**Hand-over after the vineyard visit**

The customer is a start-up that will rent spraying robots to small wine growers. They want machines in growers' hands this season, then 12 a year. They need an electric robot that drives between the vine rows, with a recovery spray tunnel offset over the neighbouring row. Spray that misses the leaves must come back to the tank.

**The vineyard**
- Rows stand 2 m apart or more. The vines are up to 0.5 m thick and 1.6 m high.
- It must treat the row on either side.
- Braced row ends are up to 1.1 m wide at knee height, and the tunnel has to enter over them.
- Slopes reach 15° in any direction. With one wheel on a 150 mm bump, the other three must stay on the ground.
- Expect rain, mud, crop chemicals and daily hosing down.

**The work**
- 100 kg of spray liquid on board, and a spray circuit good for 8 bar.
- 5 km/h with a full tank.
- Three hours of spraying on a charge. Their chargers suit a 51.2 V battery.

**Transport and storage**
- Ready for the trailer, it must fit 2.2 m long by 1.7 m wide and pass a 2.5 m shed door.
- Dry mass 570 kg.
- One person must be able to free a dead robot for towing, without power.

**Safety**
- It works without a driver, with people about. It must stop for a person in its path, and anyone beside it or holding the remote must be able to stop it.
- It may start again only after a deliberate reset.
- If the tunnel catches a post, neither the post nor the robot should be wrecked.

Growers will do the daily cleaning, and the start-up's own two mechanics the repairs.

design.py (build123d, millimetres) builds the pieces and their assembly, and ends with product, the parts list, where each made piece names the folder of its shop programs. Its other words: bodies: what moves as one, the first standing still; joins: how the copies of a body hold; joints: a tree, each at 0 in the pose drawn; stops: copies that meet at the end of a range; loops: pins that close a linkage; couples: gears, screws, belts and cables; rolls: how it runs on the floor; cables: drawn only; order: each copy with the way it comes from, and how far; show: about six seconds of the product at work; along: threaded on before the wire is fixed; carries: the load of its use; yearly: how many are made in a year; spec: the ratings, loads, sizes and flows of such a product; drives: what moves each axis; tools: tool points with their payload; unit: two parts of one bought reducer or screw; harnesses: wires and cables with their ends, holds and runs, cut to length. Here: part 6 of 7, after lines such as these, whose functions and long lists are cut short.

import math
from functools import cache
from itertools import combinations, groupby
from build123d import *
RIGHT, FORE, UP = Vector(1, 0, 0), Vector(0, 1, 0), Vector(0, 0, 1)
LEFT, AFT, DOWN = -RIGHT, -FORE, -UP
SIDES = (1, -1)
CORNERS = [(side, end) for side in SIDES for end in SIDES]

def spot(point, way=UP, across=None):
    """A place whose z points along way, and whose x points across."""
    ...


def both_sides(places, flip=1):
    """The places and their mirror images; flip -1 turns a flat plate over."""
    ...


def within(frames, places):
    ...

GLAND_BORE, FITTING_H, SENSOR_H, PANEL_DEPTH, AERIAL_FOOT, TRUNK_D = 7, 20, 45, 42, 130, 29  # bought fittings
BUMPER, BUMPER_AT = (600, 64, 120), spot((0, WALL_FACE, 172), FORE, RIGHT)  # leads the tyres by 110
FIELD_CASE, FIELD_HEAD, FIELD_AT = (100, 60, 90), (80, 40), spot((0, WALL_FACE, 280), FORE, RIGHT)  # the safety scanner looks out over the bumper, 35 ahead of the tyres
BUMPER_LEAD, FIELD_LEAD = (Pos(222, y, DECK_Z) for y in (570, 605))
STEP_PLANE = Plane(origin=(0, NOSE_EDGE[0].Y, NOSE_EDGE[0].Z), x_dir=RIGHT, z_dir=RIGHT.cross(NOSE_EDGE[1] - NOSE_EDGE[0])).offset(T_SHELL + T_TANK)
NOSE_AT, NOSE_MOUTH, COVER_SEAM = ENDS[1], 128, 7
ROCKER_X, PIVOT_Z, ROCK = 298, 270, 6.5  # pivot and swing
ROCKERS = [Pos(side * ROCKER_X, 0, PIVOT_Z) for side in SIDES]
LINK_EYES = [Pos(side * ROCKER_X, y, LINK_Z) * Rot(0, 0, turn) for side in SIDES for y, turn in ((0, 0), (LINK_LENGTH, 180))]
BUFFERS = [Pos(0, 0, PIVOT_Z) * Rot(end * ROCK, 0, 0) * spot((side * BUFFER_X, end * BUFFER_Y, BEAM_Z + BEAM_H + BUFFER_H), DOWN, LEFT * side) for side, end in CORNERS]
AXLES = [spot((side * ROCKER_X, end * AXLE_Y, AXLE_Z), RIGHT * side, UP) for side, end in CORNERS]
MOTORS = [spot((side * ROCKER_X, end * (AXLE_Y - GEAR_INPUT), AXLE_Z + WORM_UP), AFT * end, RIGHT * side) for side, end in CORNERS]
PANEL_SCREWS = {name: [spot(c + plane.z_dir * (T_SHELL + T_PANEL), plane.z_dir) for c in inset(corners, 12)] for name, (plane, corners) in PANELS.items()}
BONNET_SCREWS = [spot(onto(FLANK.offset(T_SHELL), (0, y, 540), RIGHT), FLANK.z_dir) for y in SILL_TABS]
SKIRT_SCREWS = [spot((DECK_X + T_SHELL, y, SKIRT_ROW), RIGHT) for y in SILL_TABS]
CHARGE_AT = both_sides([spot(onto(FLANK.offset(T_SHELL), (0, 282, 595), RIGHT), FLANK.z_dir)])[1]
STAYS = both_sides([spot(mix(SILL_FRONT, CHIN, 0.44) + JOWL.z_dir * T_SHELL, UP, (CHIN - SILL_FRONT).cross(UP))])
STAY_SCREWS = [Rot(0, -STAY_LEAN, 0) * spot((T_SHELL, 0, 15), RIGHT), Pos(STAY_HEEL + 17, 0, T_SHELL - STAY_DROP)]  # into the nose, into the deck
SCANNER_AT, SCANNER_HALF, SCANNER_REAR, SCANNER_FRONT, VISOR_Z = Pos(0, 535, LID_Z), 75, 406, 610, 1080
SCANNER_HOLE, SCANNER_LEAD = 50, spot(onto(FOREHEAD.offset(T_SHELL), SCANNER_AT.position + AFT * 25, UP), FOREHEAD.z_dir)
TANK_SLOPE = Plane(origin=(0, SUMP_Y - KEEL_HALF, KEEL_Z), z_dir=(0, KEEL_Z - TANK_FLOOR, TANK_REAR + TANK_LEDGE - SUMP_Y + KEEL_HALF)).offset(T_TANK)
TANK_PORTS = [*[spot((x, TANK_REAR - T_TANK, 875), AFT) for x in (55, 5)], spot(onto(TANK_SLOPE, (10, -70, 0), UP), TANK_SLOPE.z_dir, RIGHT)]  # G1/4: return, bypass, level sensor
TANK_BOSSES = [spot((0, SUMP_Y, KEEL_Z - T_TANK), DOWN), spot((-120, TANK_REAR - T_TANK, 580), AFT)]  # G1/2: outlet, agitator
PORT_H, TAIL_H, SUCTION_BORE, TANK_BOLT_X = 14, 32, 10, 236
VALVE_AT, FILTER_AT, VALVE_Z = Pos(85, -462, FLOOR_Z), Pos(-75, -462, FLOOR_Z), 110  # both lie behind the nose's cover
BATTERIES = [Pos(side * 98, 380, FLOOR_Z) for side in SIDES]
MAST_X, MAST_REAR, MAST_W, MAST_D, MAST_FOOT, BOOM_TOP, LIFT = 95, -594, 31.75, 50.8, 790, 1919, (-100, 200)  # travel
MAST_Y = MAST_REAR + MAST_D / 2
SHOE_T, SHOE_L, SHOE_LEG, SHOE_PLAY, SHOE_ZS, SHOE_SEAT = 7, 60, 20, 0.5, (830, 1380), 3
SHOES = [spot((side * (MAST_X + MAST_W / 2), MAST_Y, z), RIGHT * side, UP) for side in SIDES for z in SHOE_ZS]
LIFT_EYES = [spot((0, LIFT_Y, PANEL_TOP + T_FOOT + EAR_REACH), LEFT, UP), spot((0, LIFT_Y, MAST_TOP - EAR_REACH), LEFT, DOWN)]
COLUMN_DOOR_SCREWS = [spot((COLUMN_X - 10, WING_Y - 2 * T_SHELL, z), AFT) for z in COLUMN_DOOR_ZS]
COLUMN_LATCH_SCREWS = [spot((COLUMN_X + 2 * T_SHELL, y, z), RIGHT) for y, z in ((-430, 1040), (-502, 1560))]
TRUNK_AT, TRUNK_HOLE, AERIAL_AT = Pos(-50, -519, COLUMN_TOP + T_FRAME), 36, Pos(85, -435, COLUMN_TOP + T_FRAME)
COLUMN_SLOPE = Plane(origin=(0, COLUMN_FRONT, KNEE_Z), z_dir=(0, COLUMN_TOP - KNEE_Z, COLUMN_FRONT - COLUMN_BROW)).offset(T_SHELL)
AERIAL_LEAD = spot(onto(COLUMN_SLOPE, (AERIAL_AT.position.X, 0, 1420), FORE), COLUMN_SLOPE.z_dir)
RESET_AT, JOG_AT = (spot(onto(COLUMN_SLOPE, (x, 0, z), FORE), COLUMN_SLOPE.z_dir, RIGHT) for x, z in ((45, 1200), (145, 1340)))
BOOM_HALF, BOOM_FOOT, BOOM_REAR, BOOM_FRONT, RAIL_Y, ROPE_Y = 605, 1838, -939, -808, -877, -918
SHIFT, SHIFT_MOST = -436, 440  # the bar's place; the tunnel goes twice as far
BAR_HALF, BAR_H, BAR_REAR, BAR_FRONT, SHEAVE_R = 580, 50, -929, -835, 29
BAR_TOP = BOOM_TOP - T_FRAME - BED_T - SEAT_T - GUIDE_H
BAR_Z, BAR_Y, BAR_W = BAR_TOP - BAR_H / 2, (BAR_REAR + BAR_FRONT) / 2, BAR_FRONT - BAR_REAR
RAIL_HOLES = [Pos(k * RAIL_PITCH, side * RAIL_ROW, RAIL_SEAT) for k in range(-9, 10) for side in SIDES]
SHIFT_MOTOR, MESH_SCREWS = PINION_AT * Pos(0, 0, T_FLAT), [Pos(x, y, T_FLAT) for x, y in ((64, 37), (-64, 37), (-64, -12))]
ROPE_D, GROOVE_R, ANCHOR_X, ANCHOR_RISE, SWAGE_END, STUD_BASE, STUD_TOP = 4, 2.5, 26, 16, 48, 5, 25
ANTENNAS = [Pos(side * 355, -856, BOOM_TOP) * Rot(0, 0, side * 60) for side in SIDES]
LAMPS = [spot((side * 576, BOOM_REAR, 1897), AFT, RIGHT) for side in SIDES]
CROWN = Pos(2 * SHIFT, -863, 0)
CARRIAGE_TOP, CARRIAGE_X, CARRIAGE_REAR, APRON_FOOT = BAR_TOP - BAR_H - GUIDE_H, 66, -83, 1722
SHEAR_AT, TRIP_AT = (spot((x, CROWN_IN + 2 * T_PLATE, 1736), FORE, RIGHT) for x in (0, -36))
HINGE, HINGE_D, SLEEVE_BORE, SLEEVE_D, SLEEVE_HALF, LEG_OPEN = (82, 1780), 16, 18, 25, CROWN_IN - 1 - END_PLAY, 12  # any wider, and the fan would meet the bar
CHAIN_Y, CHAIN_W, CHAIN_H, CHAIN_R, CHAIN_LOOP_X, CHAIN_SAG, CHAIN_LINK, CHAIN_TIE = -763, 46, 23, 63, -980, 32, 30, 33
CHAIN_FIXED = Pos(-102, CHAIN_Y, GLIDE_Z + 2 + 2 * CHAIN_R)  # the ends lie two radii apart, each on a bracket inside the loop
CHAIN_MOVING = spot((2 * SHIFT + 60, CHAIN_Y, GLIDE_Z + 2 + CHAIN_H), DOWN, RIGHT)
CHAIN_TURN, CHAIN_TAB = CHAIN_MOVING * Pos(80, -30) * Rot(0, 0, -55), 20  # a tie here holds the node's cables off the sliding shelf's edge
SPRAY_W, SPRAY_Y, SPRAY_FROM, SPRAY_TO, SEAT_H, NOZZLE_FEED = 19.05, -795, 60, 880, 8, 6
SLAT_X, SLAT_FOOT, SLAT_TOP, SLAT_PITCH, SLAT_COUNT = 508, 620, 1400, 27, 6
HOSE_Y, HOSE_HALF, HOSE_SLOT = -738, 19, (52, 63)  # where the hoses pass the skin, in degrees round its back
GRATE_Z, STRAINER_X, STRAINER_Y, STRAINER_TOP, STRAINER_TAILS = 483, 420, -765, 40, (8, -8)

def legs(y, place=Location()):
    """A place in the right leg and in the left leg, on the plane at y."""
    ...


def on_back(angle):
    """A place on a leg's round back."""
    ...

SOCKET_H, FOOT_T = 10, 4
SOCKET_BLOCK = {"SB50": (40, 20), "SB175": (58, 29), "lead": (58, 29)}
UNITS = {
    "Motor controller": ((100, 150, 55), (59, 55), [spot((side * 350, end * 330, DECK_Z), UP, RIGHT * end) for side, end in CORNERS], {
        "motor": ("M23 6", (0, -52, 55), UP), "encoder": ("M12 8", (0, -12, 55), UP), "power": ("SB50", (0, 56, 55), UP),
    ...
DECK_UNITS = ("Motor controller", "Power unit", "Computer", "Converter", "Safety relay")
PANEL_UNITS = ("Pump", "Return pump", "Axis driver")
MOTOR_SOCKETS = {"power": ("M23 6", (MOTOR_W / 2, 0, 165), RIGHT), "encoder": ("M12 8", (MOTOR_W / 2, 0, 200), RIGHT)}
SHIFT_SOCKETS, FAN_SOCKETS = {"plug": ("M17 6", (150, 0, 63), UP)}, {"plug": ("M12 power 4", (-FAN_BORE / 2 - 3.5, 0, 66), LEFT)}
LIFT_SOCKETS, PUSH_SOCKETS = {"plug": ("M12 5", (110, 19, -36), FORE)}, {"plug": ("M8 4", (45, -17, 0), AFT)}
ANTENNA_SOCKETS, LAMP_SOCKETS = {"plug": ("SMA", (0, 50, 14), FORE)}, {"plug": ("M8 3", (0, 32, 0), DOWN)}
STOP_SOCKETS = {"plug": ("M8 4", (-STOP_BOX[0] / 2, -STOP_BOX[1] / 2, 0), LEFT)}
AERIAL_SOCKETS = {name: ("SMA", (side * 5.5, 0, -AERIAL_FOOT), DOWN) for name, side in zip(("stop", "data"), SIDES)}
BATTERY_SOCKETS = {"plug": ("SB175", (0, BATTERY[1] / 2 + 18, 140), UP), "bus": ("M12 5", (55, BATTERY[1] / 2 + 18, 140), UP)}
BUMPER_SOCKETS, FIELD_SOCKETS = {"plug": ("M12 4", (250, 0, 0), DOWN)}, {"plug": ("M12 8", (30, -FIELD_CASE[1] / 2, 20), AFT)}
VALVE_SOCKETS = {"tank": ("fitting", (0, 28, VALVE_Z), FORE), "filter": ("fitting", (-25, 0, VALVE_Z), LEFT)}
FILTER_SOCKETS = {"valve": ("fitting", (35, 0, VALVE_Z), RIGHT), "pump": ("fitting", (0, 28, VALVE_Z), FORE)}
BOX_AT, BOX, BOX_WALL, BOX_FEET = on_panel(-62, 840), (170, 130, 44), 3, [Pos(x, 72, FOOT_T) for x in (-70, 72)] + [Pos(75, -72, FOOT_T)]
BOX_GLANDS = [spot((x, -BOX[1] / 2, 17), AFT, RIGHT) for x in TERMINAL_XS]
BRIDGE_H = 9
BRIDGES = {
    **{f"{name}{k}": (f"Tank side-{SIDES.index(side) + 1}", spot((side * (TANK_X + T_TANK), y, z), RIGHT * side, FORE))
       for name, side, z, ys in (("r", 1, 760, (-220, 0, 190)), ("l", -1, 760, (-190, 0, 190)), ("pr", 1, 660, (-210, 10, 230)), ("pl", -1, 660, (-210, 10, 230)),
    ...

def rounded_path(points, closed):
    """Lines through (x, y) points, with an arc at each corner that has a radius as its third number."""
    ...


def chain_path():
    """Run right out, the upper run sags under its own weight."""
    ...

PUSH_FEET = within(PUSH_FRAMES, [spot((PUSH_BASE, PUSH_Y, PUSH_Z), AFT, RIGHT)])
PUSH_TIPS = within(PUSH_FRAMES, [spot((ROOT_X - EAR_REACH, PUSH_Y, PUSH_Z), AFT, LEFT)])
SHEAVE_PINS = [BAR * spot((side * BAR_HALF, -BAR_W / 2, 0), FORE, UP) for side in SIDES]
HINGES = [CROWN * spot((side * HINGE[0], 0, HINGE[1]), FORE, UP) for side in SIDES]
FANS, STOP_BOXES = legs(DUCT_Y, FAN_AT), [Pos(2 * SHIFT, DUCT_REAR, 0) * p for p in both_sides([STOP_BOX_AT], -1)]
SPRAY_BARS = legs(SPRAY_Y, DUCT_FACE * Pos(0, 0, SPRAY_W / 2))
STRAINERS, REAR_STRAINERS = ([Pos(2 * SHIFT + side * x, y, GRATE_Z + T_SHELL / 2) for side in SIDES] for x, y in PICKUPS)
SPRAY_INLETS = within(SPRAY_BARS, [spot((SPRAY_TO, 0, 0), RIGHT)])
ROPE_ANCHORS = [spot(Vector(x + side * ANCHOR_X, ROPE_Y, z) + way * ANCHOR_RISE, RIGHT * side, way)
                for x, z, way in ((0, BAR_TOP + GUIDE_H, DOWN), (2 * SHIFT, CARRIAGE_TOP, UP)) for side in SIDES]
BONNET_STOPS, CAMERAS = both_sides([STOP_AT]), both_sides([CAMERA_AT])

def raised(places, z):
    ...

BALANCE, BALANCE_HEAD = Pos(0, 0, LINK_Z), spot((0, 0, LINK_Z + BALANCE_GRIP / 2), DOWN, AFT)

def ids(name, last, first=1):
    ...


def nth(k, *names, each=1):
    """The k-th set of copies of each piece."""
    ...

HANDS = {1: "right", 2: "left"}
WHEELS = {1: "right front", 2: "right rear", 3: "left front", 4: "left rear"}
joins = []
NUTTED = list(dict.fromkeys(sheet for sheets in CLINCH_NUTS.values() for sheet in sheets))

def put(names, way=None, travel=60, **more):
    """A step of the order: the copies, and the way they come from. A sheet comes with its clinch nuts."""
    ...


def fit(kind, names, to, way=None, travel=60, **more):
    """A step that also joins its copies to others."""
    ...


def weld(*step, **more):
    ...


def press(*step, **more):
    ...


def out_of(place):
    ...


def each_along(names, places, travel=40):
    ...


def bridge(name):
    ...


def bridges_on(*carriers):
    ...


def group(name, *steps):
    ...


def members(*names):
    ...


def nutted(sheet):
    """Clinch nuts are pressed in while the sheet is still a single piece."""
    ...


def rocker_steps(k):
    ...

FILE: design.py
def leg_steps(k):
    out, skin, duct, hood = RIGHT * SIDES[k - 1], f"Skin {HANDS[k]}-1", f"Duct {HANDS[k]}-1", f"Hood-{k}"
    (front, rear), (front_rest, rear_rest) = (nth(k, name, each=2)[::SIDES[k - 1]] for name in ("Cheek", "Grate rest"))
    wall, root, bar, sleeve, soffit, baffle = nth(k, "Duct wall", "Root tube", "Spray bar", "Hinge sleeve", "Soffit", "Baffle")
    low, middle = nth(k, "Rib", each=2)
    face, along, axis = out_of(SPRAY_BARS[k - 1]), out_of(SPRAY_INLETS[k - 1]), out_of(FANS[k - 1])
    joins.extend([piece, carrier, "weld"] for piece, carrier in ((low, wall), (baffle, wall), (f"Front gable-{k}", skin), (f"Rear gable-{k}", skin), (bar, duct)))
    return [
        group(f"separator {k}", put(low), weld(nth(k, "Slat", each=SLAT_COUNT), low, UP), weld(baffle, nth(k, "Slat", each=SLAT_COUNT), UP)),
        group(f"hood {k}", put(hood), weld(f"Rear gable-{k}", hood, AFT), weld(f"Front gable-{k}", hood, FORE)),
        group(f"spray bar {k}", put(bar), weld(f"Spray bar cap-{k}", bar, -along), weld(f"Spray bar inlet-{k}", bar, along), weld(nth(k, "Nozzle seat", each=4), bar, face)),
        group(f"leg {k}", put(skin), weld(front, skin, FORE), weld(duct, front, AFT, 420), weld(wall, [skin, duct], AFT, 200), weld(root, front, -out),
              weld(soffit, [front, wall], AFT, 420), weld(middle, wall, AFT, 200), put(f"@separator {k}", AFT, 200),
              weld(front_rest, [front, skin], AFT, 420), weld(rear_rest, skin, AFT), weld(rear, [skin, root, soffit, low, baffle, middle, rear_rest], AFT),
              put(f"@hood {k}", out, 300), put(f"@spray bar {k}", face), *bridges_on(skin, duct),
              weld(f"Lifting lug-{k}", skin, UP), weld(f"Tank boss-{k + 2}", skin, DOWN),
              weld(nth(k, "Leg lug", each=2) + nth(k + 2, "Clevis ear", each=2), root, -out), weld(sleeve, nth(k, "Leg lug", each=2), FORE, 160),
              press(f"Hinge bush-{2 * k - 1}", sleeve, FORE), press(f"Hinge bush-{2 * k}", sleeve, AFT), press(f"Edge trim-{k}", skin, out_of(legs(HOSE_Y, on_back(sum(HOSE_SLOT) / 2))[k - 1]), 10),
              put(f"Drain plug-{k}", DOWN), put(f"Grate-{k}", path=[UP * 12, out * -150]), put(nth(k, "Grate screw", each=2), UP, 20),
              put(nth(k, "Strainer", "Rear strainer"), path=[UP * 64, out * -100]), put(nth(k, "Strainer screw", each=2) + nth(k + 2, "Strainer screw", each=2), UP, 20),
              put(nth(k, "Air slot", "Nozzle", each=4), face), put(nth(k, "Slot screw", each=8), face), put(f"Spray fitting-{k}", path=[along * 10, face * 40, along * -40, face * 150]),
              put(nth(k, "Fan", "Fan rotor"), axis), put(nth(k, "Fan screw", each=4), axis, 100),
              put(nth(k, "Leg stop", "Leg stop button"), AFT), put(nth(k, "Leg stop screw", each=2), AFT))]


def hanging_steps(k):
    out, inward = RIGHT * SIDES[k - 1], out_of(PUSH_FEET[k - 1])
    return [put(f"@leg {k}", path=[out * 90, DOWN * 120, AFT * 600]), put(f"Hinge pin-{k}", AFT, 180), put(f"Hinge clip-{k}", DOWN, 15),
            put(nth(k, "Leg actuator", "Leg rod"), DOWN, 120), put(nth(k + 2, "Clevis pin") + nth(k + 4, "Clevis pin"), path=[inward * 37, DOWN * 60]),
            put(nth(k + 2, "Clevis clip") + nth(k + 4, "Clevis clip"), DOWN, 40)]


def stud_steps(*numbers):
    return [put(name, path=[out_of(ROPE_ANCHORS[k - 1]) * travel, Plane(ROPE_ANCHORS[k - 1]).x_dir * 90]) for k in numbers for name, travel in ((f"@stud {k}", 20), (f"Rope nut-{2 * k}", -15))]


def panel_steps(piece, name):
    count = len(PANEL_SCREWS[name])
    return [put(names, out_of(place)) for k, place in enumerate(both_sides(PANEL_SCREWS[name][:1]), 1) for names in (f"{piece}-{k}", nth(k, f"{piece} screw", each=count))]


joins.extend([["Shelf-1", "Hull-1", "weld"], ["Shelf-1", "Rear wall-1", "weld"], ["Column front-1", "Cladding-1", "weld"]])
order = [  # every machine screw that has no lock nut or lock washer goes in with medium threadlocker
    *map(nutted, NUTTED), group("shelf", put("Shelf-1"), weld(ids("Foot nut", 6), "Shelf-1", DOWN)),
    put("Hull-1"), weld("Cross tube-1", "Hull-1", UP, 300), weld("Pivot pin-1", "Hull-1", RIGHT), weld("Pivot pin-2", "Hull-1", LEFT),
    weld(ids("Balance bearer", 2), "Hull-1", UP, 200), *bridges_on("Cross tube-1", "Hull-1"),
    weld("Rear wall-1", "Hull-1", AFT), weld("Bulkhead-1", "Hull-1", UP, 350), weld(ids("Hull flange", 2), "Hull-1", FORE), put("@shelf", UP, 150),
    *[step for k, (side, _) in enumerate(CORNERS, 1) for step in (weld(nth(k, "Buffer knee", each=2), "Hull-1", RIGHT * side),
                                                                  weld(f"Buffer seat-{k}", ["Hull-1", *nth(k, "Buffer knee", each=2)], UP))],
    *[weld(f"Tow eye-{k}", f"Hull flange-{k}", FORE) for k in HANDS],
    weld(ids("Tow eye", 4, 3), "Hull-1", AFT), weld("Hull nose-1", "Rear wall-1", AFT, 100), weld("Deck-1", ["Hull-1", "Bulkhead-1"], UP, 100), *bridges_on("Deck-1"),
    weld("Isolator bracket-1", "Deck-1", UP), *each_along(ids("Buffer", 4), BUFFERS), press(ids("Deck grommet", 4) + ids("Bumper grommet", 2), "Deck-1", UP),
    put("Hitch plate-1", AFT, 120), put(ids("Hitch bolt", 2), AFT, 120), put(ids("Hitch nut", 2), path=[FORE * 150, UP * 350]),
    put(["Drain valve-1", "Valve handle-1"], path=[UP * 16, FORE * 110, UP * 350]), put("Panel nut-9", DOWN), put("Suction filter-1", path=[FORE * 170, UP * 350]), put(ids("Filter screw", 2), DOWN),
    *[put(names, path=[out_of(NOSE_AT * STEP_PLANE.location) * 10, AFT * 120]) for names in ("Nose cover-1", "Step plate-1", ids("Step screw", 2))],
    group("balance", put("Balance boss-1"), *[step(f"{name}-{k}", "Balance boss-1", UP * side) for step, name in ((weld, "Balance bar"), (press, "Balance bush")) for k, side in enumerate(SIDES, 1)]),
    put("@balance", RIGHT, 850), put("Balance pin-1", UP, 100), put("Balance clip-1", FORE),
    *rocker_steps(1), *rocker_steps(2),
    put(ids("Battery", 2), FORE, 500), put(ids("Battery bolt", 8), DOWN),
    put(ids("Motor controller", 4) + nth(1, *DECK_UNITS[1:]), UP), put(ids("Deck screw", 32), UP, 130),
    put("Isolator handle-1", FORE, 150), put(ids("Isolator screw", 2), FORE),
    group("front wall", put("Front wall-1"), *bridges_on("Front wall-1"),
          put(["Bumper-1", "Safety scanner-1"], FORE), put(ids("Bumper screw", 3) + ids("Safety scanner screw", 4), AFT)),
    put("@front wall", FORE), put(ids("Wall bolt", 6), FORE),
    group("controller", put("Controller box-1"), put(ids("Box gland", 6), DOWN), put(ids("Gland nut", 6), path=[UP * 12, FORE * 50]), put("Spray board-1", FORE), put(ids("Board screw", 4), FORE),
          fit("glue", "Box gasket-1", "Controller box-1", FORE)),  # the foam is self-adhesive
    group("column front", put("Column front-1"), *bridges_on("Column front-1")),
    group("guard", put("Guard rail-1"), weld(ids("Rail lug", 2), "Guard rail-1", FORE),
          *[press(f"Rail plug-{k}", "Guard rail-1", (FORE + RIGHT * side).normalized(), 30) for k, side in enumerate(SIDES, 1)]),
    group("column", put("Column foot-1"), weld("Foot spout-1", "Column foot-1", DOWN), weld("Mast guide-1", "Column foot-1", UP), weld("Pump panel-1", ["Column foot-1", "Mast guide-1"], FORE, 150),
          weld(ids("Column gusset", 2), ["Column foot-1", "Pump panel-1"], FORE, 150), weld("Lift rib-1", "Pump panel-1", UP, 650),
          weld("Lift seat-1", ["Pump panel-1", "Lift rib-1"], FORE), weld(ids("Clevis ear", 2), "Lift seat-1", FORE),
          *bridges_on("Pump panel-1"), weld("Column top-1", "Mast guide-1", UP), weld("Cladding-1", ["Column foot-1", "Column top-1"], AFT, 260), put("@column front", FORE, 120),
          weld(ids("Foot rib", 2), ["Column foot-1", "Cladding-1"], AFT),
          weld(ids("Rail bracket", 2), "Cladding-1", AFT), press("Trunk grommet-1", "Column top-1", UP), press("Aerial grommet-1", "Column front-1", out_of(AERIAL_LEAD), 15), put("@guard", AFT, 120),
          *[put(nth(k, name, each=2), path=[RIGHT * side * travel, UP * 70, AFT * 80]) for k, side in enumerate(SIDES, 1) for name, travel in (("Guard bolt", 30), ("Guard nut", -17))],
          put(["Reset button-1", "Lift switch-1"], COLUMN_SLOPE.z_dir), put(ids("Panel nut", 7, 6), path=[COLUMN_SLOPE.z_dir * -42, RIGHT * 200]),
          put("Aerial-1", UP, 160), put("Panel nut-8", path=[DOWN * 145, FORE * 60]), put(nth(1, *PANEL_UNITS), FORE, 200), put("@controller", FORE, 200), put(ids("Column screw", 15), FORE, 200)),
    put("@column", AFT, 400), put(ids("Foot bolt", 6), path=[UP * 300, FORE * 300]),
    put(["Lift actuator-1", "Lift rod-1"], UP, 400), put("Clevis pin-1", path=[RIGHT * 40, FORE * 55, RIGHT * 200]), put("Clevis clip-1", FORE, 40),
    *[group(f"pad {k}", put(f"Rub pad-{k}"), press(f"Pad insert-{k}", f"Rub pad-{k}", AFT)) for k in (1, 2, 3)],
    *[group(f"stud {k}", put(f"Rope stud-{k}"), put(f"Rope nut-{2 * k - 1}", -out_of(place))) for k, place in enumerate(ROPE_ANCHORS, 1)],
    group("mast", put("Mast lattice-1"), weld(ids("Mast tube", 2), "Mast lattice-1", FORE), weld("Mast head-1", ids("Mast tube", 2), UP),
          weld(ids("Clevis ear", 4, 3), "Mast head-1", FORE), weld("Arm-1", "Mast head-1", UP), weld("Arm cap-1", "Arm-1", FORE), weld("Arm cap-2", "Arm-1", AFT),
          weld("Conduit bracket-1", "Arm-1", UP), weld("Arm sleeve-1", "Arm-1", RIGHT, 110), weld("Chain bracket-1", "Arm-1", LEFT),
          weld("Boom doubler-1", "Arm-1", DOWN), weld("Boom-1", "Boom doubler-1", DOWN), weld(ids("Antenna stud", 2), "Boom-1", UP),
          weld(ids("Boom anchor", 2), "Boom-1", DOWN, 90), weld("Pinion guard-1", "Boom-1", DOWN, 90),
          weld(ids("Boom rib", 2), "Boom-1", AFT), weld("Boom end-1", "Boom-1", RIGHT), weld("Boom end-2", "Boom-1", LEFT),
          *bridges_on("Boom-1"), fit("glue", "Seat bed-1", "Boom-1", in_place="poured"), fit("glue", "Block seat-1", "Seat bed-1", DOWN, 90), press("Trunk grommet-2", "Conduit bracket-1", RIGHT), *stud_steps(1, 2),
          *[put(f"@pad {k}", DOWN) for k in (1, 2, 3)], put(ids("Pad screw", 3), AFT), *[put(names, out_of(place)) for k, place in enumerate(SHOES, 1) for names in (f"Mast shoe-{k}", nth(k, "Shoe screw", each=2))]),
    put("@mast", UP, 1500), put("Clevis pin-2", path=[RIGHT * 40, FORE * 60]), put("Clevis clip-2", FORE, 40),
    group("bar", put("Bar rear-1"), put(ids("Bar spacer", 2), FORE), put(ids("Bar screw", 2), AFT),
          weld(ids("Bar flat", 2), "Bar rear-1", FORE), weld("Bar front-1", ids("Bar flat", 2), FORE), put("Rack-1", FORE), put(ids("Rack screw", 5), FORE),
          put("Sheave-1", RIGHT, 80), put("Sheave-2", LEFT, 80), put(ids("Sheave pin", 2), AFT, 90), put(ids("Sheave clip", 2), DOWN, 40),
          *[put(names, way) for k, way in ((1, UP), (2, DOWN)) for names in (f"Rail-{k}", nth(k, "Rail screw", each=len(RAIL_HOLES)))],
          *[put(f"Rail block-{k}", way, 320) for k, way in ((2, RIGHT), (1, RIGHT), (3, LEFT), (4, LEFT))],
          *[put(names, way) for k, way in ((1, UP), (2, DOWN)) for names in (nth(k, "Rail stop", each=2), nth(k, "Rail stop screw", each=4))]),
    put("@bar", DOWN, 150), put(ids("Boom block screw", 8), UP),
    group("shift drive", put(["Shift motor-1", "Shift shaft-1"]), put("Motor plate-1", AFT), put(ids("Shift motor screw", 4), FORE, 70),
          put("Pinion-1", AFT), put("Pinion keeper-1", AFT), put("Pinion screw-1", AFT)),
    put("@shift drive", FORE, 60), put(ids("Motor plate screw", 3), FORE, 80),
    group("cap", put("Boom cap-1"), weld("Cap gable-1", "Boom cap-1", FORE), *bridges_on("Cap gable-1")),
    put("@cap", UP, 120), put(ids("Cap screw", 4), UP), put(nth(1, "Antenna", "Radome"), UP), put(nth(2, "Antenna", "Radome"), UP),
    put(nth(1, "Lamp", "Lamp lens"), AFT), put(nth(2, "Lamp", "Lamp lens"), AFT), put(ids("Lamp screw", 4), AFT),
    group("crown", put("Crown rib-1"), weld(ids("Crown ear", 4), "Crown rib-1", DOWN), weld("Crown rib-2", ids("Crown ear", 4), UP),
          weld("Crown-1", ids("Crown rib", 2), AFT), weld("Crown front-1", ids("Crown rib", 2), FORE), put("Crown beam-1", DOWN), put(ids("Crown screw", 4), AFT)),
    group("carriage", put("Carriage-1"), weld(ids("Crown hanger", 2), "Carriage-1", DOWN, 120), weld("Crown strap-1", "Carriage-1", AFT),
          weld(ids("Rope anchor", 2), "Carriage-1", UP), weld("Crown tray-1", "Carriage-1", FORE), weld("Chain carrier-1", "Crown tray-1", UP), *stud_steps(3, 4),
          put("@crown", DOWN, 120), put("Break pin-1", LEFT, 160), put("Break clip-1", DOWN, 120), put("Shear bolt-1", FORE, 200), put("Shear nut-1", path=[AFT * 8, DOWN * 60]),
          put("Trip switch-1", FORE, 200), put(["Valve block-1", "Tunnel node-1"], UP, 110), put(ids("Tray screw", 8), UP, 80)),
    put("@carriage", DOWN, 100), put(ids("Crown block screw", 8), DOWN, 120), put("Chain shelf-1", path=[FORE * 12, LEFT * 1200]), put(ids("Chain shelf screw", 5), DOWN, 20),
    *leg_steps(1), *leg_steps(2), *hanging_steps(1), *hanging_steps(2), put("Fan tab-1", out_of(FANS[1])), put(ids("Fan tab screw", 2), out_of(FANS[1])),
    put(["Energy chain-1", *ids("Chain end", 2)], LEFT, 1100), put(ids("Chain screw", 2), path=[DOWN * 14, FORE * 70, LEFT * 250]), put(ids("Chain screw", 4, 3), UP, 20),
    group("tank", put("Tank floor-1"), weld("Tank top-1", "Tank floor-1", UP), *[weld(f"Tank side-{k}", ["Tank floor-1", "Tank top-1"], RIGHT * side) for k, side in enumerate(SIDES, 1)],
          weld([*ids("Tank bearer", 2), "Tank boss-1", "Tank port-3"], "Tank floor-1", DOWN), weld("Tank neck-1", "Tank top-1", UP), weld([*ids("Tank port", 2), "Tank boss-2"], "Tank top-1", AFT),
          *bridges_on(*ids("Tank side", 2), "Tank top-1"), put([*ids("Tank fitting", 2), "Agitator-1"], AFT, 90), put("Sump fitting-1", DOWN), put("Level sensor-1", TANK_SLOPE.z_dir), put("Tank sieve-1", UP, 220)),
    put("@tank", UP, 600), put(ids("Tank screw", 4), UP, 100),
    group("bonnet", put("Bonnet nose-1"), weld("Bonnet side right-1", "Bonnet nose-1", RIGHT), weld("Bonnet side left-1", "Bonnet nose-1", LEFT),
          weld(ids("Scanner cheek", 2), "Bonnet nose-1", UP), weld("Scanner plate-1", ids("Scanner cheek", 2), UP), press("Scanner grommet-1", "Bonnet nose-1", out_of(SCANNER_LEAD), 15),
          put(ids("Tail panel", 2), AFT), put(ids("Tail screw", 8), AFT), put("Scanner-1", UP), put(ids("Scanner screw", 4), UP, 80), *each_along([*ids("Bonnet stop", 2), *ids("Camera", 2), "Charging socket-1"], [*BONNET_STOPS, *CAMERAS, CHARGE_AT], 60),
          *each_along(ids("Panel nut", 5), within([*BONNET_STOPS, *CAMERAS, CHARGE_AT], [Rot(180, 0, 0)]), 50)),
    put("@bonnet", path=[UP * 520, FORE * 1300]), *each_along(ids("Bonnet screw", 4), both_sides(BONNET_SCREWS)),
    put(ids("Nose stay", 2), UP), *each_along(ids("Nose stay screw", 4), within(STAYS, STAY_SCREWS)),
    put("Controller lid-1", path=[FORE * 120, UP * 300]), put(ids("Box screw", 4), path=[FORE * 130, UP * 300]),
    *panel_steps("Door", "door"), *panel_steps("Roof panel", "roof"), *panel_steps("Quarter panel", "quarter"),
    group("lid", put("Lid-1"), press("Neck grommet-1", "Lid-1", UP)), put("@lid", UP, 80), put(ids("Lid screw", 6), UP), put("Visor-1", UP, 120), put(ids("Visor screw", 2), UP), put("Tank cap-1", UP),
    put("Lid cover-1", UP), put(ids("Lid cover screw", 4), UP),
    put("Column door-1", RIGHT, 25), *each_along(ids("Column door screw", 4), COLUMN_DOOR_SCREWS + COLUMN_LATCH_SCREWS),
    *[group(f"skirt {k}", put(f"Skirt {hand}-1"), weld(f"Sill rib-{k}", f"Skirt {hand}-1", RIGHT * SIDES[k - 1])) for k, hand in HANDS.items()],
    put("@skirt 1", RIGHT, 100), put("@skirt 2", LEFT, 100), *each_along(ids("Skirt screw", 4), both_sides(SKIRT_SCREWS)), *panel_steps("Skirt panel", "skirt"),
    *[put(names, out_of(axle), 200) for k, axle in enumerate(AXLES, 1) for names in (f"@wheel {k}", nth(k, "Wheel bolt", each=4), nth(k, "Drive bolt", each=2))],
]

bodies = {
    "body": ["Hull-1"],
    "balance bar": members("balance") + nth(1, "Link bolt", "Link lock nut", "Link spacer", each=2) + nth(3, "Link spacer", each=2) + ["Rod end ball-1", "Rod end ball-3"],
    **{f"{hand} link": nth(k, "Link rod") + nth(k, "Rod end", "Link nut", each=2) for k, hand in HANDS.items()},
    **{f"{hand} rocker": members(f"beam {k}") + nth(k, "Gearbox", "Worm cap", "Drive motor", "Bearing housing", "Bearing outer", "Bearing circlip", "Shaft seal", each=2)
       + nth(k, "Gearbox screw", "Gearbox washer", "Motor screw", "Housing screw", each=8) + nth(2 * k, "Rod end ball") + nth(2 * k, "Link spacer", each=2) + nth(k, "Horn bolt") for k, hand in HANDS.items()},
    **{f"{name} wheel": nth(k, "Worm wheel", "Wheel shaft", "Bearing inner", "Wheel hub", "Wheel flange", "Wheel bush", "Rim", "Tyre") + nth(k, "Key", "Keeper", "Lock washer", "Keeper bolt", "Drive bolt", each=2)
       + nth(k, "Wheel bolt", each=4) for k, name in WHEELS.items()},
    **{f"{name} rotor": nth(k, "Drive rotor", "Worm") for k, name in WHEELS.items()},
    "drain valve": ["Valve handle-1"],
    "mast": members("mast", "cap") + nth(1, "Shift motor", "Motor plate", "Energy chain", "Chain end") + nth(2, "Clevis pin", "Clevis clip") + ids("Boom block screw", 8) + ids("Motor plate screw", 3)
    + nth(1, "Rail block", "Antenna", "Radome", "Lamp", "Lamp lens", "Chain screw", each=2) + nth(1, "Cap screw", "Lamp screw", "Shift motor screw", each=4),
    "pinion": nth(1, "Pinion", "Shift shaft", "Pinion keeper", "Pinion screw"),
    "lift rod": ["Lift rod-1"],
    "bar": [copy for copy in members("bar") if not copy.startswith(("Rail block", "Sheave-"))] + ["Chain shelf-1"] + ids("Chain shelf screw", 5),
    "crown": members("carriage") + nth(2, "Chain end") + nth(2, "Rail block", "Chain screw", each=2) + ids("Crown block screw", 8) + nth(2, "Clevis pin", "Clevis clip", each=2) + nth(1, "Hinge pin", "Hinge clip", each=2),
    **{f"{hand} leg": [copy for copy in members(f"leg {k}") if copy != f"Fan rotor-{k}"] + nth(k + 4, "Clevis pin", "Clevis clip")
       + (["Fan tab-1", *ids("Fan tab screw", 2)] if hand == "left" else []) for k, hand in HANDS.items()},
    **{f"{hand} {body}": nth(k, piece) for k, hand in HANDS.items() for body, piece in (("fan", "Fan rotor"), ("actuator", "Leg actuator"), ("push rod", "Leg rod"), ("sheave", "Sheave"))},
}


def joint(name, kind, on, place, axis, moves=None, **more):
    return {"name": name, "type": kind, "on": on, "moves": moves or name, "at": place.position, "axis": axis, **more}


SHIFT_RANGE = [-SHIFT_MOST - SHIFT, SHIFT_MOST - SHIFT]
joints = [
    joint("right rocker", "hinge", "body", ROCKERS[0], RIGHT, range=[-ROCK, ROCK], holds_by="load"),
    joint("left rocker", "hinge", "body", ROCKERS[1], RIGHT),
    joint("balance bar", "hinge", "body", BALANCE, UP),
    *[joint(f"{hand} link", "ball", "balance bar", LINK_EYES[2 * k - 2], FORE) for k, hand in HANDS.items()],
    *[joint(f"{name} wheel", "hinge", f"{name.split()[0]} rocker", AXLES[k - 1], LEFT) for k, name in WHEELS.items()],
    *[joint(f"{name} rotor", "hinge", f"{name.split()[0]} rocker", MOTORS[k - 1], FORE) for k, name in WHEELS.items()],
    joint("drain valve", "hinge", "body", VALVE_AT * Pos(0, 0, VALVE_Z), AFT, holds_by=["Drain valve-1", "Valve handle-1"]),
    joint("lift", "slide", "body", Pos(MAST_X, MAST_Y, SHOE_ZS[1]), UP, "mast", range=LIFT),
    joint("lift rod", "slide", "body", LIFT_EYES[1], UP),
    joint("shift", "slide", "mast", Pos(0, RAIL_Y, BAR_TOP), RIGHT, "bar", range=SHIFT_RANGE),
    joint("pinion", "hinge", "mast", SHIFT_MOTOR, AFT),
    *[joint(f"{hand} sheave", "hinge", "bar", SHEAVE_PINS[k - 1], AFT) for k, hand in HANDS.items()],
    joint("carriage", "slide", "bar", Pos(2 * SHIFT, RAIL_Y, CARRIAGE_TOP), RIGHT, "crown"),
    *[joint(f"{hand} leg", "hinge", "crown", HINGES[k - 1], AFT * SIDES[k - 1], range=[0, LEG_OPEN]) for k, hand in HANDS.items()],
    *[joint(f"{hand} actuator", "hinge", "crown", PUSH_FEET[k - 1], FORE) for k, hand in HANDS.items()],
    *[joint(f"{hand} push rod", "slide", f"{hand} actuator", PUSH_TIPS[k - 1], RIGHT * SIDES[k - 1]) for k, hand in HANDS.items()],
    *[joint(f"{hand} fan", "hinge", f"{hand} leg", FANS[k - 1], out_of(FANS[k - 1])) for k, hand in HANDS.items()],
]


def rope(side):
    """From the boom round one sheave to the crown: the crown travels twice as far as the bar."""
    x, way = SHIFT + side * BAR_HALF, RIGHT * side
    top, foot = (end.position for end in raised(ROPE_ANCHORS[SIDES.index(side)::2], SWAGE_END))
    return {"d": ROPE_D, "finish": "stainless steel", "through": [["mast", top, way], ["bar", [x, ROPE_Y, BAR_Z + SHEAVE_R], way], ["bar", [x + side * SHEAVE_R, ROPE_Y, BAR_Z], DOWN],
                                                                   ["bar", [x, ROPE_Y, BAR_Z - SHEAVE_R], -way], ["crown", foot, -way]]}


# 51.2 V standby:  two batteries, 80 A each > a 100 A fuse and a shunt each, 250 A fuse and isolator in the power unit > the converter's small stage at 2.5 A.
#                  The charging socket feeds in 20 A here; its pilot contact lies in the contactors' coil circuit, so nothing moves while it is plugged in.
# 51.2 V switched: two contactors in series > four motor controllers at 32 A (64 A for seconds), the converter's large stage at 10.5 A,
#                  and two outlets fused at 10 A > tunnel node, 7.5 A each: one fan on each, and the node's own 24 V for leg actuators and valves.
# 24 V standby:    5 A > computer 3 A (it feeds scanner and cameras), safety relay, safety scanner and contactor coils 1.8 A.
# 24 V switched:   20 A > spray board 9 A (feed pump 7 A, return pump 2 A, two sensors), axis driver 8.5 A (lift, shift, lamps).
# Each motor controller drives its motor's three phases and reads its absolute encoder, so it holds torque before it lifts the brake.
# CAN:    computer > left controllers > spray board; computer > right controllers > axis driver > tunnel node.
#         Computer > power unit > both batteries: charge, temperature, faults and each pack's current. If one pack drops out, the drives get half their current.
# Stops:  four buttons, the bumper, the tunnel's trip switch, the safety scanner and the radio stop, each in two channels; those on the tunnel are looped through
#         node and axis driver as bare contacts. Any of them, or the loss of the computer's watchdog pulses, opens the safety relay, which drops both contactors:
#         every motor, pump and valve goes dead, the brakes close, and the computer stays on. The relay closes again only on the reset button, and only if
#         both mirror contacts report open contactors.
#         The scanner's field is 1350 wide, 150 past each tyre, and reaches 1200 ahead; a stop from 1.61 m/s takes 510 (0.2 s of delay, then 0.7 g).
#         Nothing watches the rear, so the robot backs only at a creep, while the radio's enabling button is held.
STOP_CONTACTS = (11, 12, 21, 22)


def plug(copy, place, socket, **more):
    by, point, way = socket
    mouth = Plane(place * spot(Vector(point) + way * SOCKET_H, way, RIGHT if by in SOCKET_BLOCK else None))
    return {"on": copy, "by": by, "at": mouth.origin, "out": mouth.z_dir, "row": mouth.z_dir.cross(more["exit"]) if "exit" in more else mouth.x_dir, "keyed": "coded insert and a numbered sleeve", **more}


def on_unit(name, socket, k=1, **more):
    _, _, places, table = UNITS[name]
    return plug(f"{name}-{k}", places[k - 1], table[socket], **more)


def on_axis(copy, place, z, by, **more):
    """A socket or fitting whose mouth lies at z on a round part's axis."""
    way = UP if z > 0 else DOWN
    return plug(copy, place, (by, UP * z - way * SOCKET_H, way), **more)


def ties(d, *names):
    """Cable ties round a bundle of diameter d."""
    return {name: {"tie": bridge(name), "at": (BRIDGES[name][1] * Pos(0, 0, BRIDGE_H + d / 2 + 0.3)).position, "along": Plane(BRIDGES[name][1]).x_dir} for name in names}


def gripped(copy, place):
    return {"by": copy, "at": place.position, "along": out_of(place)}


def terminal(k):
    return {"board": "Spray board-1", "ref": f"J{k}", "out": DOWN}


def gland(k):
    return {f"gland{k}": gripped(f"Box gland-{k}", BOX_AT * BOX_GLANDS[k - 1] * Pos(0, 0, 10))}


def cable(kind, d, a, b, cores=(), pins="12345678", far_pins=None):
    """cores: net, colour, amps. Ready-made cables and hoses have none."""
    rows = [[net, near, far, colour, amps] for (net, colour, amps), near, far in zip(cores, pins, far_pins or pins)]
    return {"kind": kind, "d": d, "from": a, "to": b, **({"cores": rows} if cores else {})}


def supply(amps, plus="+24V", minus="GND", size=""):
    return [(plus, f"brown{size}", amps), (minus, f"blue{size}", amps)]


def signals(*nets, size=""):
    return [(net, colour + size, 0.05) for net, colour in zip(nets, ("white", "green", "yellow", "grey", "pink", "violet"))]


def can(a, b, far_pins="45"):
    return cable("2x0.34 twisted screened cable", 5.1, a, b, signals("CAN_H", "CAN_L"), "45", far_pins)


def stop_loop(a, b, name):
    return cable("4x0.25 robot cable", 4.6, a, b, signals(*[f"{name}_{contact}" for contact in STOP_CONTACTS]))


HOSES = {"pressure": ("braided PU hose 11x6 blue", 11), "return": ("PU hose 11x8 blue", 11), "suction": ("braided PU hose 18x13 blue", 18)}  # the braided ones bear 20 bar, and 13 at 50 C


def hose(duty, a, b):
    return {**cable(*HOSES[duty], a, b), "colour": "blue"}


def power_pair(a, b, size, amps):
    return [["+48V", f"{a}.1", f"{b}.1", f"{size} mm2 flex red", amps], ["GND", f"{a}.2", f"{b}.2", f"{size} mm2 flex black", amps]]


def harness(name, after, ends, holds, runs, cables=(), wires=()):
    return {"name": name, "after": after, "ends": ends, "holds": holds, "runs": runs, "cables": list(cables), "wires": list(wires)}


def covered(cover, *via):
    return {"via": list(via), "cover": cover}


ON_DECK, ON_TANK, ON_BONNET, ON_TUNNEL = "Deck screw-1", "Tank screw-1", "Bonnet screw-4", "Chain screw-4"


def battery_leads(k):
    x = BATTERIES[k - 1].position.X
    return harness(f"Battery {k}", ON_DECK, {"pack": plug(f"Battery-{k}", BATTERIES[k - 1], BATTERY_SOCKETS["plug"]), "unit": on_unit("Power unit", f"pack{k}")}, {},
                   [covered("sleeve", "unit", 265, [x, 510, 438], [x, 595, 448], "pack")], wires=power_pair("pack", "unit", 35, 80))


def battery_bus(k):
    """A third lead of the power unit's pack outlet."""
    x = BATTERIES[k - 1].position.X
    ends = {"pack": plug(f"Battery-{k}", BATTERIES[k - 1], BATTERY_SOCKETS["bus"]), "unit": plug("Power unit-1", UNITS["Power unit"][2][0], ("lead", (x + 23, 0, 0), DOWN))}
    return harness(f"Battery {k} bus", ON_DECK, ends, {}, [["unit", 275, [x + 35, 510, 436], [x + 53, 595, 442], "pack"]], [can("pack", "unit", "12")])


def plumbing(name, duty, a, b, *run, holds=()):
    return harness(name, ON_TANK, {"from": a, "to": b}, ties(HOSES[duty][1], *holds), [["from", *run, "to"]], [hose(duty, "from", "to")])


def motor_leads(k):
    (side, end), name = CORNERS[k - 1], WHEELS[k].capitalize()
    at = lambda x, y, z: [side * x, end * y, z]
    ends = lambda near, far: {"controller": on_unit("Motor controller", near, k), "motor": plug(f"Drive motor-{k}", MOTORS[k - 1], MOTOR_SOCKETS[far], exit=UP)}
    return [harness(f"{name} phases", ON_DECK, ends("motor", "power"), {}, [covered("orange braid", "controller", 515, at(375, 222, 672), at(400, 165, 480), "motor")],
                    wires=[[f"{phase}{k}", f"controller.{pin}", f"motor.{pin}", f"2.5 mm2 flex {colour}", 13.5] for pin, (phase, colour) in enumerate(2 * [*zip("UVW", ("brown", "black", "grey"))], 1)]),
            harness(f"{name} encoder", ON_DECK, ends("encoder", "encoder"), {}, [["controller", 690, at(350, 300, 680), at(360, 225, 725), at(385, 133, 600), at(388, 133, 480), "motor"]],
                    [cable("8x0.25 screened robot cable", 6.2, "controller", "motor", supply(0.7, f"BRAKE{k}+", f"BRAKE{k}-") + signals(*[f"ENCODER{k}_{line}" for line in ("5V", "0V", "CLOCK", "NCLOCK", "DATA", "NDATA")]))])]

def leg_lines(k):
    """They leave the tray with slack for the break-back. The cables bow aft and the hoses forward, clear of the sliding chain shelf."""
    side, name = SIDES[k - 1], HANDS[k].capitalize()
    at = lambda x, y, z: [2 * SHIFT + side * x, y, z]
    back, over, high, middle, low = (f"{hold}{k}" for hold in ("back", "hose", "high", "mid", "low"))
    tail = lambda y: on_axis(f"Strainer-{k}", STRAINERS[k - 1] * Pos(0, y), STRAINER_TOP, "fitting")
    return [harness(f"{name} leg", ON_TUNNEL, {"output": on_unit("Tunnel node", f"fan{k}"), "input": on_unit("Tunnel node", f"stop{k}"), "fan": plug(f"Fan-{k}", FANS[k - 1], FAN_SOCKETS["plug"]),
                                               "stop": plug(f"Leg stop-{k}", STOP_BOXES[k - 1], STOP_SOCKETS["plug"])}, ties(10, back),
                    [["output", 245, at(150, -785, 1785), at(200, -840, 1772), back, 210, "fan"], ["input", 255, at(135, -785, 1775), at(190, -845, 1768), back],
                     [back, 405, at(420, -880, 1690), at(515, -945, 1622), "stop"]],
                    [cable("3x1 robot cable", 6.4, "output", "fan", supply(7, "+48V") + signals(f"FAN{k}_SPEED")), stop_loop("input", "stop", f"LEG{k}")]),
            harness(f"{name} leg actuator", ON_TUNNEL, {"node": on_unit("Tunnel node", f"leg{k}"), "actuator": plug(f"Leg actuator-{k}", PUSH_FEET[k - 1], PUSH_SOCKETS["plug"], exit=FORE)}, {},
                    [["node", *([175, at(10, -760, 1630)] if k == 1 else [240, at(22, -800, 1630)]), "actuator"]],
                    [cable("4x0.34 robot cable", 4.8, "node", "actuator", supply(2, f"PUSH{k}+", f"PUSH{k}-") + signals(f"PUSH{k}_PULSE", f"PUSH{k}_END"))]),
            harness(f"{name} leg hoses", ON_TUNNEL, {"spray": on_unit("Valve block", f"spray{k}"), "sump": on_unit("Valve block", f"sump{k}"),
                                                     "nozzles": on_axis(f"Spray fitting-{k}", SPRAY_INLETS[k - 1], PORT_H + FITTING_H, "fitting"),
                                                     "strainer": tail(STRAINER_TAILS[0])}, {**ties(13, over), **ties(11, high, middle, low)},
                    [["spray", 335, at(205, -640, 1785), at(250, -722, 1768), over], ["sump", 345, at(215, -625, 1785), at(258, -718, 1768), over],
                     [over, 390, at(410, HOSE_Y - 8, 1676), at(470, SPRAY_Y + 15, 1560), "nozzles"],
                     [over, 440, at(410, HOSE_Y + 8, 1676), at(470, STRAINER_Y + 8, 1540), high, 361, middle, 341, low, 195, "strainer"]], [hose("pressure", "spray", "nozzles"), hose("return", "sump", "strainer")]),
            harness(f"{name} trough hose", ON_TUNNEL, {"front": tail(STRAINER_TAILS[1]), "rear": on_axis(f"Rear strainer-{k}", REAR_STRAINERS[k - 1], STRAINER_TOP, "fitting")}, {},
                    [["front", 360, at(430, -915, 590), "rear"]], [hose("return", "front", "rear")])]


def to_spray_board(name, k, end, run, kind, d, cores, pins, holds=()):
    return harness(name, ON_TANK, {"board": terminal(k), "far": end}, {**gland(k), **ties(d, *holds)}, [["board", 47, f"gland{k}", *run, "far"]], [cable(kind, d, "board", "far", cores, "12", pins)])


CHAIN_LENGTH = round(Wire(rounded_path(chain_path(), False)).length + 2 * CHAIN_TIE)
CHAIN_TIES = {name: {"tie": copy, "at": (end * Pos(CHAIN_TIE, 0, CHAIN_H / 2)).position, "along": LEFT} for name, copy, end in (("fixed", "Chain bracket-1", CHAIN_FIXED), ("moving", "Chain carrier-1", CHAIN_MOVING))}
CHAIN_TIES["turn"] = {"tie": "Chain carrier-1", "at": (CHAIN_TURN * Pos(0, 0, 7)).position, "along": Plane(CHAIN_TURN).x_dir}
harnesses = [
    battery_leads(1), battery_leads(2), battery_bus(1), battery_bus(2), *[lead for k in WHEELS for lead in motor_leads(k)], *leg_lines(1), *leg_lines(2),
    harness("Valves", ON_TUNNEL, {"node": on_unit("Tunnel node", "valves"), "block": on_unit("Valve block", "coils")}, {}, [["node", 130, [2 * SHIFT - 115, -680, 1805], "block"]],
            [cable("5x0.25 cable", 5, "node", "block", [("+24V", "brown", 0.9), *[(f"VALVE{k}", colour, 0.21) for k, colour in enumerate(("white", "green", "yellow", "grey"), 1)]])]),
    harness("Trip switch", ON_TUNNEL, {"node": on_unit("Tunnel node", "trip"), "switch": on_axis("Trip switch-1", CROWN * TRIP_AT, SENSOR_H, "M8 4")}, {},
            [["node", 180, [2 * SHIFT - 105, -700, 1745], [2 * SHIFT - 65, -665, 1715], "switch"]], [stop_loop("node", "switch", "TRIP")]),
    *[harness(f"{WHEELS[k].capitalize()} supply", ON_TANK, {"unit": on_unit("Power unit", f"drive{k}"), "drive": on_unit("Motor controller", "power", k)}, {},
              [covered("sleeve", "unit", 345, [side * 240, 450, 690], "drive")], wires=power_pair("unit", "drive", 10, 32)) for k, side in ((1, 1), (3, -1))],
    harness("Right rear supply", ON_TANK,
            {"unit": on_unit("Power unit", "drive2"), "drive": on_unit("Motor controller", "power", 2), "outlet": on_unit("Power unit", "converter"), "converter": on_unit("Converter", "input")},
            {**ties(15, "pr3"), **ties(11, "pr2", "pr1")},
            [covered("braid", "unit", 335, [200, 432, 695], [238, 370, 668], "pr3"), ["outlet", 435, [150, 455, 730], [245, 390, 690], "pr3"],
             ["pr3", 335, [285, 60, 700], "converter"], covered("braid", "pr3", 222, "pr2", 222, "pr1"), ["pr1", 295, [290, -370, 660], "drive"]],
            [cable("3x2.5 cable", 8.9, "outlet", "converter", [("+48V", "brown", 10.5), ("GND", "blue", 13), ("+48V_STANDBY", "black", 2.5)])], power_pair("unit", "drive", 10, 32)),
    harness("Left rear supply", ON_TANK, {"unit": on_unit("Power unit", "drive4"), "drive": on_unit("Motor controller", "power", 4)}, ties(11, "pl1", "pl2", "pl3"),
            [covered("braid", "unit", 335, [-200, 432, 695], [-236, 370, 668], "pl3", 222, "pl2", 222, "pl1", 300, [-290, -370, 660], "drive")], wires=power_pair("unit", "drive", 10, 32)),
    harness("Charging", ON_BONNET, {"unit": on_unit("Power unit", "charge"), "socket": on_axis("Charging socket-1", CHARGE_AT, -PANEL_DEPTH, "lead")}, {},
            [covered("sleeve", "unit", 540, [-140, 455, 735], [-310, 410, 720], [-405, 320, 650], "socket")],
            wires=power_pair("unit", "socket", 4, 20) + [[net, f"unit.{pin}", f"socket.{pin}", "0.5 mm2 flex white", 1.2] for pin, net in ((3, "PILOT_OUT"), (4, "PILOT_BACK"))]),
    harness("Relay supply", ON_TANK, {"converter": on_unit("Converter", "relay"), "relay": on_unit("Safety relay", "power")}, {}, [["converter", 170, [344, 8, 645], "relay"]],
            [cable("2x0.5 cable", 5, "converter", "relay", supply(1.8), "13")]),
    harness("Bumper", ON_TANK, {"relay": on_unit("Safety relay", "bumper"), "bumper": plug("Bumper-1", BUMPER_AT, BUMPER_SOCKETS["plug"], exit=UP),
                                "field": on_unit("Safety relay", "field"), "scanner": plug("Safety scanner-1", FIELD_AT, FIELD_SOCKETS["plug"], exit=RIGHT)},
            {**ties(5, "prow"), **ties(6, "bow"), **ties(9, "d1", "d2")},
            [["bumper", 180, "prow", 300, BUMPER_LEAD.position, [235, 535, 515], "d1"], ["scanner", 150, "bow", 380, [242, 640, 400], FIELD_LEAD.position, [245, 560, 530], "d1"],
             ["d1", 146, "d2"], ["d2", 310, [275, 135, 610], "relay"], ["d2", 305, [252, 135, 612], "field"]],
            [stop_loop("relay", "bumper", "BUMPER"), cable("4x0.34 screened cable", 5.6, "field", "scanner", supply(0.3) + signals("OSSD1", "OSSD2"))]),
    harness("Radio stop", ON_TANK, {"relay": on_unit("Safety relay", "aerial"), "aerial": plug("Aerial-1", AERIAL_AT, AERIAL_SOCKETS["stop"])}, ties(3, "a1", "a2", "a3"),
            [["relay", 355, [240, 20, 790], "a1", 161, "a2", 455, [170, -340, 860], [95, -425, 950], "a3", 405, [90, -480, 1370], AERIAL_LEAD.position + RIGHT * 3, "aerial"]],
            [cable("coax RG316", 2.8, "relay", "aerial")]),
    harness("Right stop", ON_BONNET, {"relay": on_unit("Safety relay", "stop1"), "stop": on_axis("Bonnet stop-1", BONNET_STOPS[0], -PANEL_DEPTH, "M12 4")}, {},
            [["relay", 240, "stop"]], [stop_loop("relay", "stop", "STOP1")]),
    harness("Deck", ON_TANK,
            {**{name: on_unit("Computer", name) for name in ("can1", "can2", "can3", "safety", "power", "scanner", "camera1", "camera2")}, "restart": on_axis("Reset button-1", RESET_AT, -PANEL_DEPTH, "M12 4", exit=DOWN),
             **{f"in{k}": on_unit("Motor controller", "can_a", k) for k in WHEELS}, **{f"out{k}": on_unit("Motor controller", "can_b", k) for k in (1, 3)},
             **{f"to_{name}": on_unit("Converter", name) for name in ("computer", "spray", "driver")}, **{name: on_unit("Safety relay", name) for name in ("tunnel", "coils", "stop2", "computer")}, "start": on_unit("Safety relay", "reset"),
             **{f"axis_{name}": on_unit("Axis driver", name) for name in ("power", "stop")}, "contactors": on_unit("Power unit", "coils"), "packs": on_unit("Power unit", "bus"), "board_power": terminal(6),
             **{f"eye{k}": on_axis(f"Camera-{k}", CAMERAS[k - 1], -PANEL_DEPTH, "M12 8", after=ON_BONNET) for k in HANDS},
             "button": on_axis("Bonnet stop-2", BONNET_STOPS[1], -PANEL_DEPTH, "M12 4", after=ON_BONNET), "laser": on_axis("Scanner-1", SCANNER_AT, -SOCKET_H, "M12 8", after=ON_BONNET)},
            {**ties(19, "l3"), **ties(16, "fl", "fr"), **ties(11, "r1"), **ties(15, "r3"), **ties(6, "l1", "l2", "r2"), **ties(5, "reset"), **gland(6)},
            [["can1", 315, "l3"], ["can2", 330, "l3"], ["can3", 290, "l3"], ["safety", 345, "l3"], ["power", 275, "l3"], ["scanner", 312, "l3"], ["camera1", 255, "l3"], ["camera2", 262, "l3"], ["button", 255, [-320, 85, 740], [-255, 100, 755], "l3"],
             ["l3", 185, "eye2"], ["l3", 295, [-280, 320, 700], "in3"], ["l3", 395, [-310, 345, 760], "out3"], ["l3", 192, "l2", 192, "l1", 350, [-340, -320, 720], "in4"],
             covered("braid", "l3", 355, [-228, 402, 760], "fl", 222, "fr", 355, [228, 402, 760], "r3"), ["fl", 310, [-15, 450, 775], [0, 505, 830], "laser"], ["fr", 205, [35, 435, 745], "contactors"], ["fl", 215, [-10, 425, 735], "packs"],
             ["fr", 370, [250, 395, 740], [270, 280, 710], "eye1"], ["fr", 400, [260, 412, 750], [365, 375, 675], "in1"], ["r3", 300, [280, 320, 700], "out1"], ["r3", 330, "to_computer"], ["r3", 270, "coils"], ["r3", 290, "stop2"], ["r3", 330, "computer"],
             ["r3", 192, "r2", 222, "r1"], ["to_spray", 275, "r1"], ["to_driver", 300, "r1"], ["tunnel", 395, "r1"], ["start", 375, "r1"], ["r1", 275, [290, -320, 700], "in2"],
             ["r1", 400, [228, -320, 735], [120, -400, 660], "axis_power"], ["r1", 360, [215, -320, 745], [150, -420, 665], "axis_stop"], ["r1", 440, [190, -320, 800], [60, -400, 900], "reset", 205, "restart"],
             ["r1", 600, [205, -330, 760], [60, -415, 740], [-90, -440, 690], "gland6", 47, "board_power"]],
            [can("can1", "in3"), can("out3", "in4"), can("can2", "in1"), can("out1", "in2"), can("can3", "packs"), cable("2x1 cable", 6.1, "to_computer", "power", supply(3), "13"),
             cable("2x1.5 cable", 6.9, "to_spray", "board_power", supply(9), "13", "12"), cable("2x2.5 cable", 8.3, "to_driver", "axis_power", supply(8.5), "13"),
             *[{**cable("Cat6 with power", 6, a, b), "amps": 0.4} for a, b in (("scanner", "laser"), ("camera1", "eye1"), ("camera2", "eye2"))],
             stop_loop("stop2", "button", "STOP2"), stop_loop("tunnel", "axis_stop", "TUNNEL"),
             cable("6x0.34 cable", 6, "coils", "contactors", [*supply(0.6, "K1+", "K1-"), ("K2+", "red", 0.6), ("K2-", "black", 0.6), *signals("MIRROR_OUT", "MIRROR_BACK")]),
             cable("4x0.25 cable", 4.6, "safety", "computer", signals("WATCHDOG1", "WATCHDOG2", "STOPPED", "SAFE_0V")),
             cable("4x0.25 cable", 4.6, "start", "restart", signals("RESET_OUT", "RESET_BACK", "RESET_LAMP", "RESET_0V"))]),
    harness("Axis bus", ON_TANK, {"controller": on_unit("Motor controller", "can_b", 2), "driver": on_unit("Axis driver", "can")}, {},
            [["controller", 480, [330, -395, 700], [195, -440, 660], [115, -495, 660], "driver"]], [can("controller", "driver")]),
    to_spray_board("Spray bus", 5, on_unit("Motor controller", "can_b", 4), [460, [-115, -480, 665], [-195, -400, 680], [-280, -360, 690]], "2x0.75 twisted screened cable", 6.8, signals("CAN_H", "CAN_L"), "45"),
    to_spray_board("Return pump", 1, on_unit("Return pump", "power"), [130], "2x1.5 cable", 6.9, supply(2, "VBUS", "RETURN"), "13"),
    to_spray_board("Level sensor", 2, on_axis("Level sensor-1", TANK_PORTS[2], PORT_H + SENSOR_H, "M8 3", exit=TANK_SLOPE.z_dir.cross(RIGHT)), [360, [-15, -460, 690], [10, -320, 680], "level", 315, [10, -240, 455]],
                   "2x0.5 screened cable", 6.8, supply(0.02, "LOOP", "LEVEL"), "13", ["level"]),
    to_spray_board("Pressure sensor", 3, on_unit("Pump", "sensor"), [140], "2x0.5 screened cable", 6.8, supply(0.02, "LOOP", "PRESSURE"), "13"),
    to_spray_board("Feed pump", 4, on_unit("Pump", "power"), [120], "2x1.5 cable", 6.9, supply(7, "VBUS", "FEED"), "13"),
    plumbing("Sump hose", "suction", on_axis("Sump fitting-1", TANK_BOSSES[0], PORT_H + TAIL_H, "fitting"), plug("Drain valve-1", VALVE_AT, VALVE_SOCKETS["tank"]), 170, "suction", 445, holds=["suction"]),
    plumbing("Filter hose", "suction", plug("Drain valve-1", VALVE_AT, VALVE_SOCKETS["filter"]), plug("Suction filter-1", FILTER_AT, FILTER_SOCKETS["valve"]), 80),
    plumbing("Suction hose", "suction", plug("Suction filter-1", FILTER_AT, FILTER_SOCKETS["pump"]), on_unit("Pump", "tank"), 415, [-55, -315, 400]),
    plumbing("Agitator hose", "pressure", on_unit("Pump", "stir"), on_axis("Agitator-1", TANK_BOSSES[1], PORT_H + TAIL_H, "fitting"), 133),
    # The regulator spills into the top of the tank through an open hose, which passes the pump's whole 10 L/min at 0.3 bar
    plumbing("Bypass hose", "return", on_unit("Pump", "bypass"), on_axis("Tank fitting-2", TANK_PORTS[1], PORT_H + FITTING_H, "fitting"), 365, [-10, -355, 730]),
    plumbing("Return hose", "return", on_unit("Return pump", "tank"), on_axis("Tank fitting-1", TANK_PORTS[0], PORT_H + FITTING_H, "fitting"), 390, [55, -360, 720]),
    harness("Lift switch", ON_TUNNEL, {"driver": on_unit("Axis driver", "jog"), "switch": on_axis("Lift switch-1", JOG_AT, -PANEL_DEPTH, "M8 3", exit=DOWN)}, ties(5, "jog"),
            [["driver", 235, "jog", 185, "switch"]], [cable("3x0.25 cable", 4.3, "driver", "switch", signals("JOG_24V", "JOG_UP", "JOG_DOWN"))]),
    harness("Lift", ON_TUNNEL, {"driver": on_unit("Axis driver", "lift"), "actuator": plug("Lift actuator-1", LIFT_EYES[0], LIFT_SOCKETS["plug"], exit=DOWN)}, ties(7, "lift"),
            [["driver", 228, "lift", 280, "actuator"]], [cable("5x0.75 cable", 7, "driver", "actuator", supply(4, "LIFT+", "LIFT-") + signals("LIFT_5V", "LIFT_0V", "LIFT_PLACE"))]),
    harness("Mast", ON_TANK,
            {**{name: on_unit("Computer", name) for name in ("gnss1", "gnss2", "radio")}, **{name: on_unit("Axis driver", name) for name in ("tunnel", "shift", "lamp1", "lamp2")},
             "pump1": on_unit("Pump", "line"), "pump2": on_unit("Return pump", "line"), "fans": on_unit("Power unit", "fans"), "aerial": plug("Aerial-1", AERIAL_AT, AERIAL_SOCKETS["data"]),
             **{f"antenna{k}": plug(f"Antenna-{k}", ANTENNAS[k - 1], ANTENNA_SOCKETS["plug"]) for k in HANDS},
             **{f"light{k}": plug(f"Lamp-{k}", LAMPS[k - 1], LAMP_SOCKETS["plug"]) for k in HANDS}, "motor": plug("Shift motor-1", SHIFT_MOTOR, SHIFT_SOCKETS["plug"], exit=UP, fitted_in_place=True),
             **{name: on_unit("Tunnel node", name, fitted_in_place=True) for name in ("power", "bus")}, **{name: on_unit("Valve block", name) for name in ("feed", "return")}},
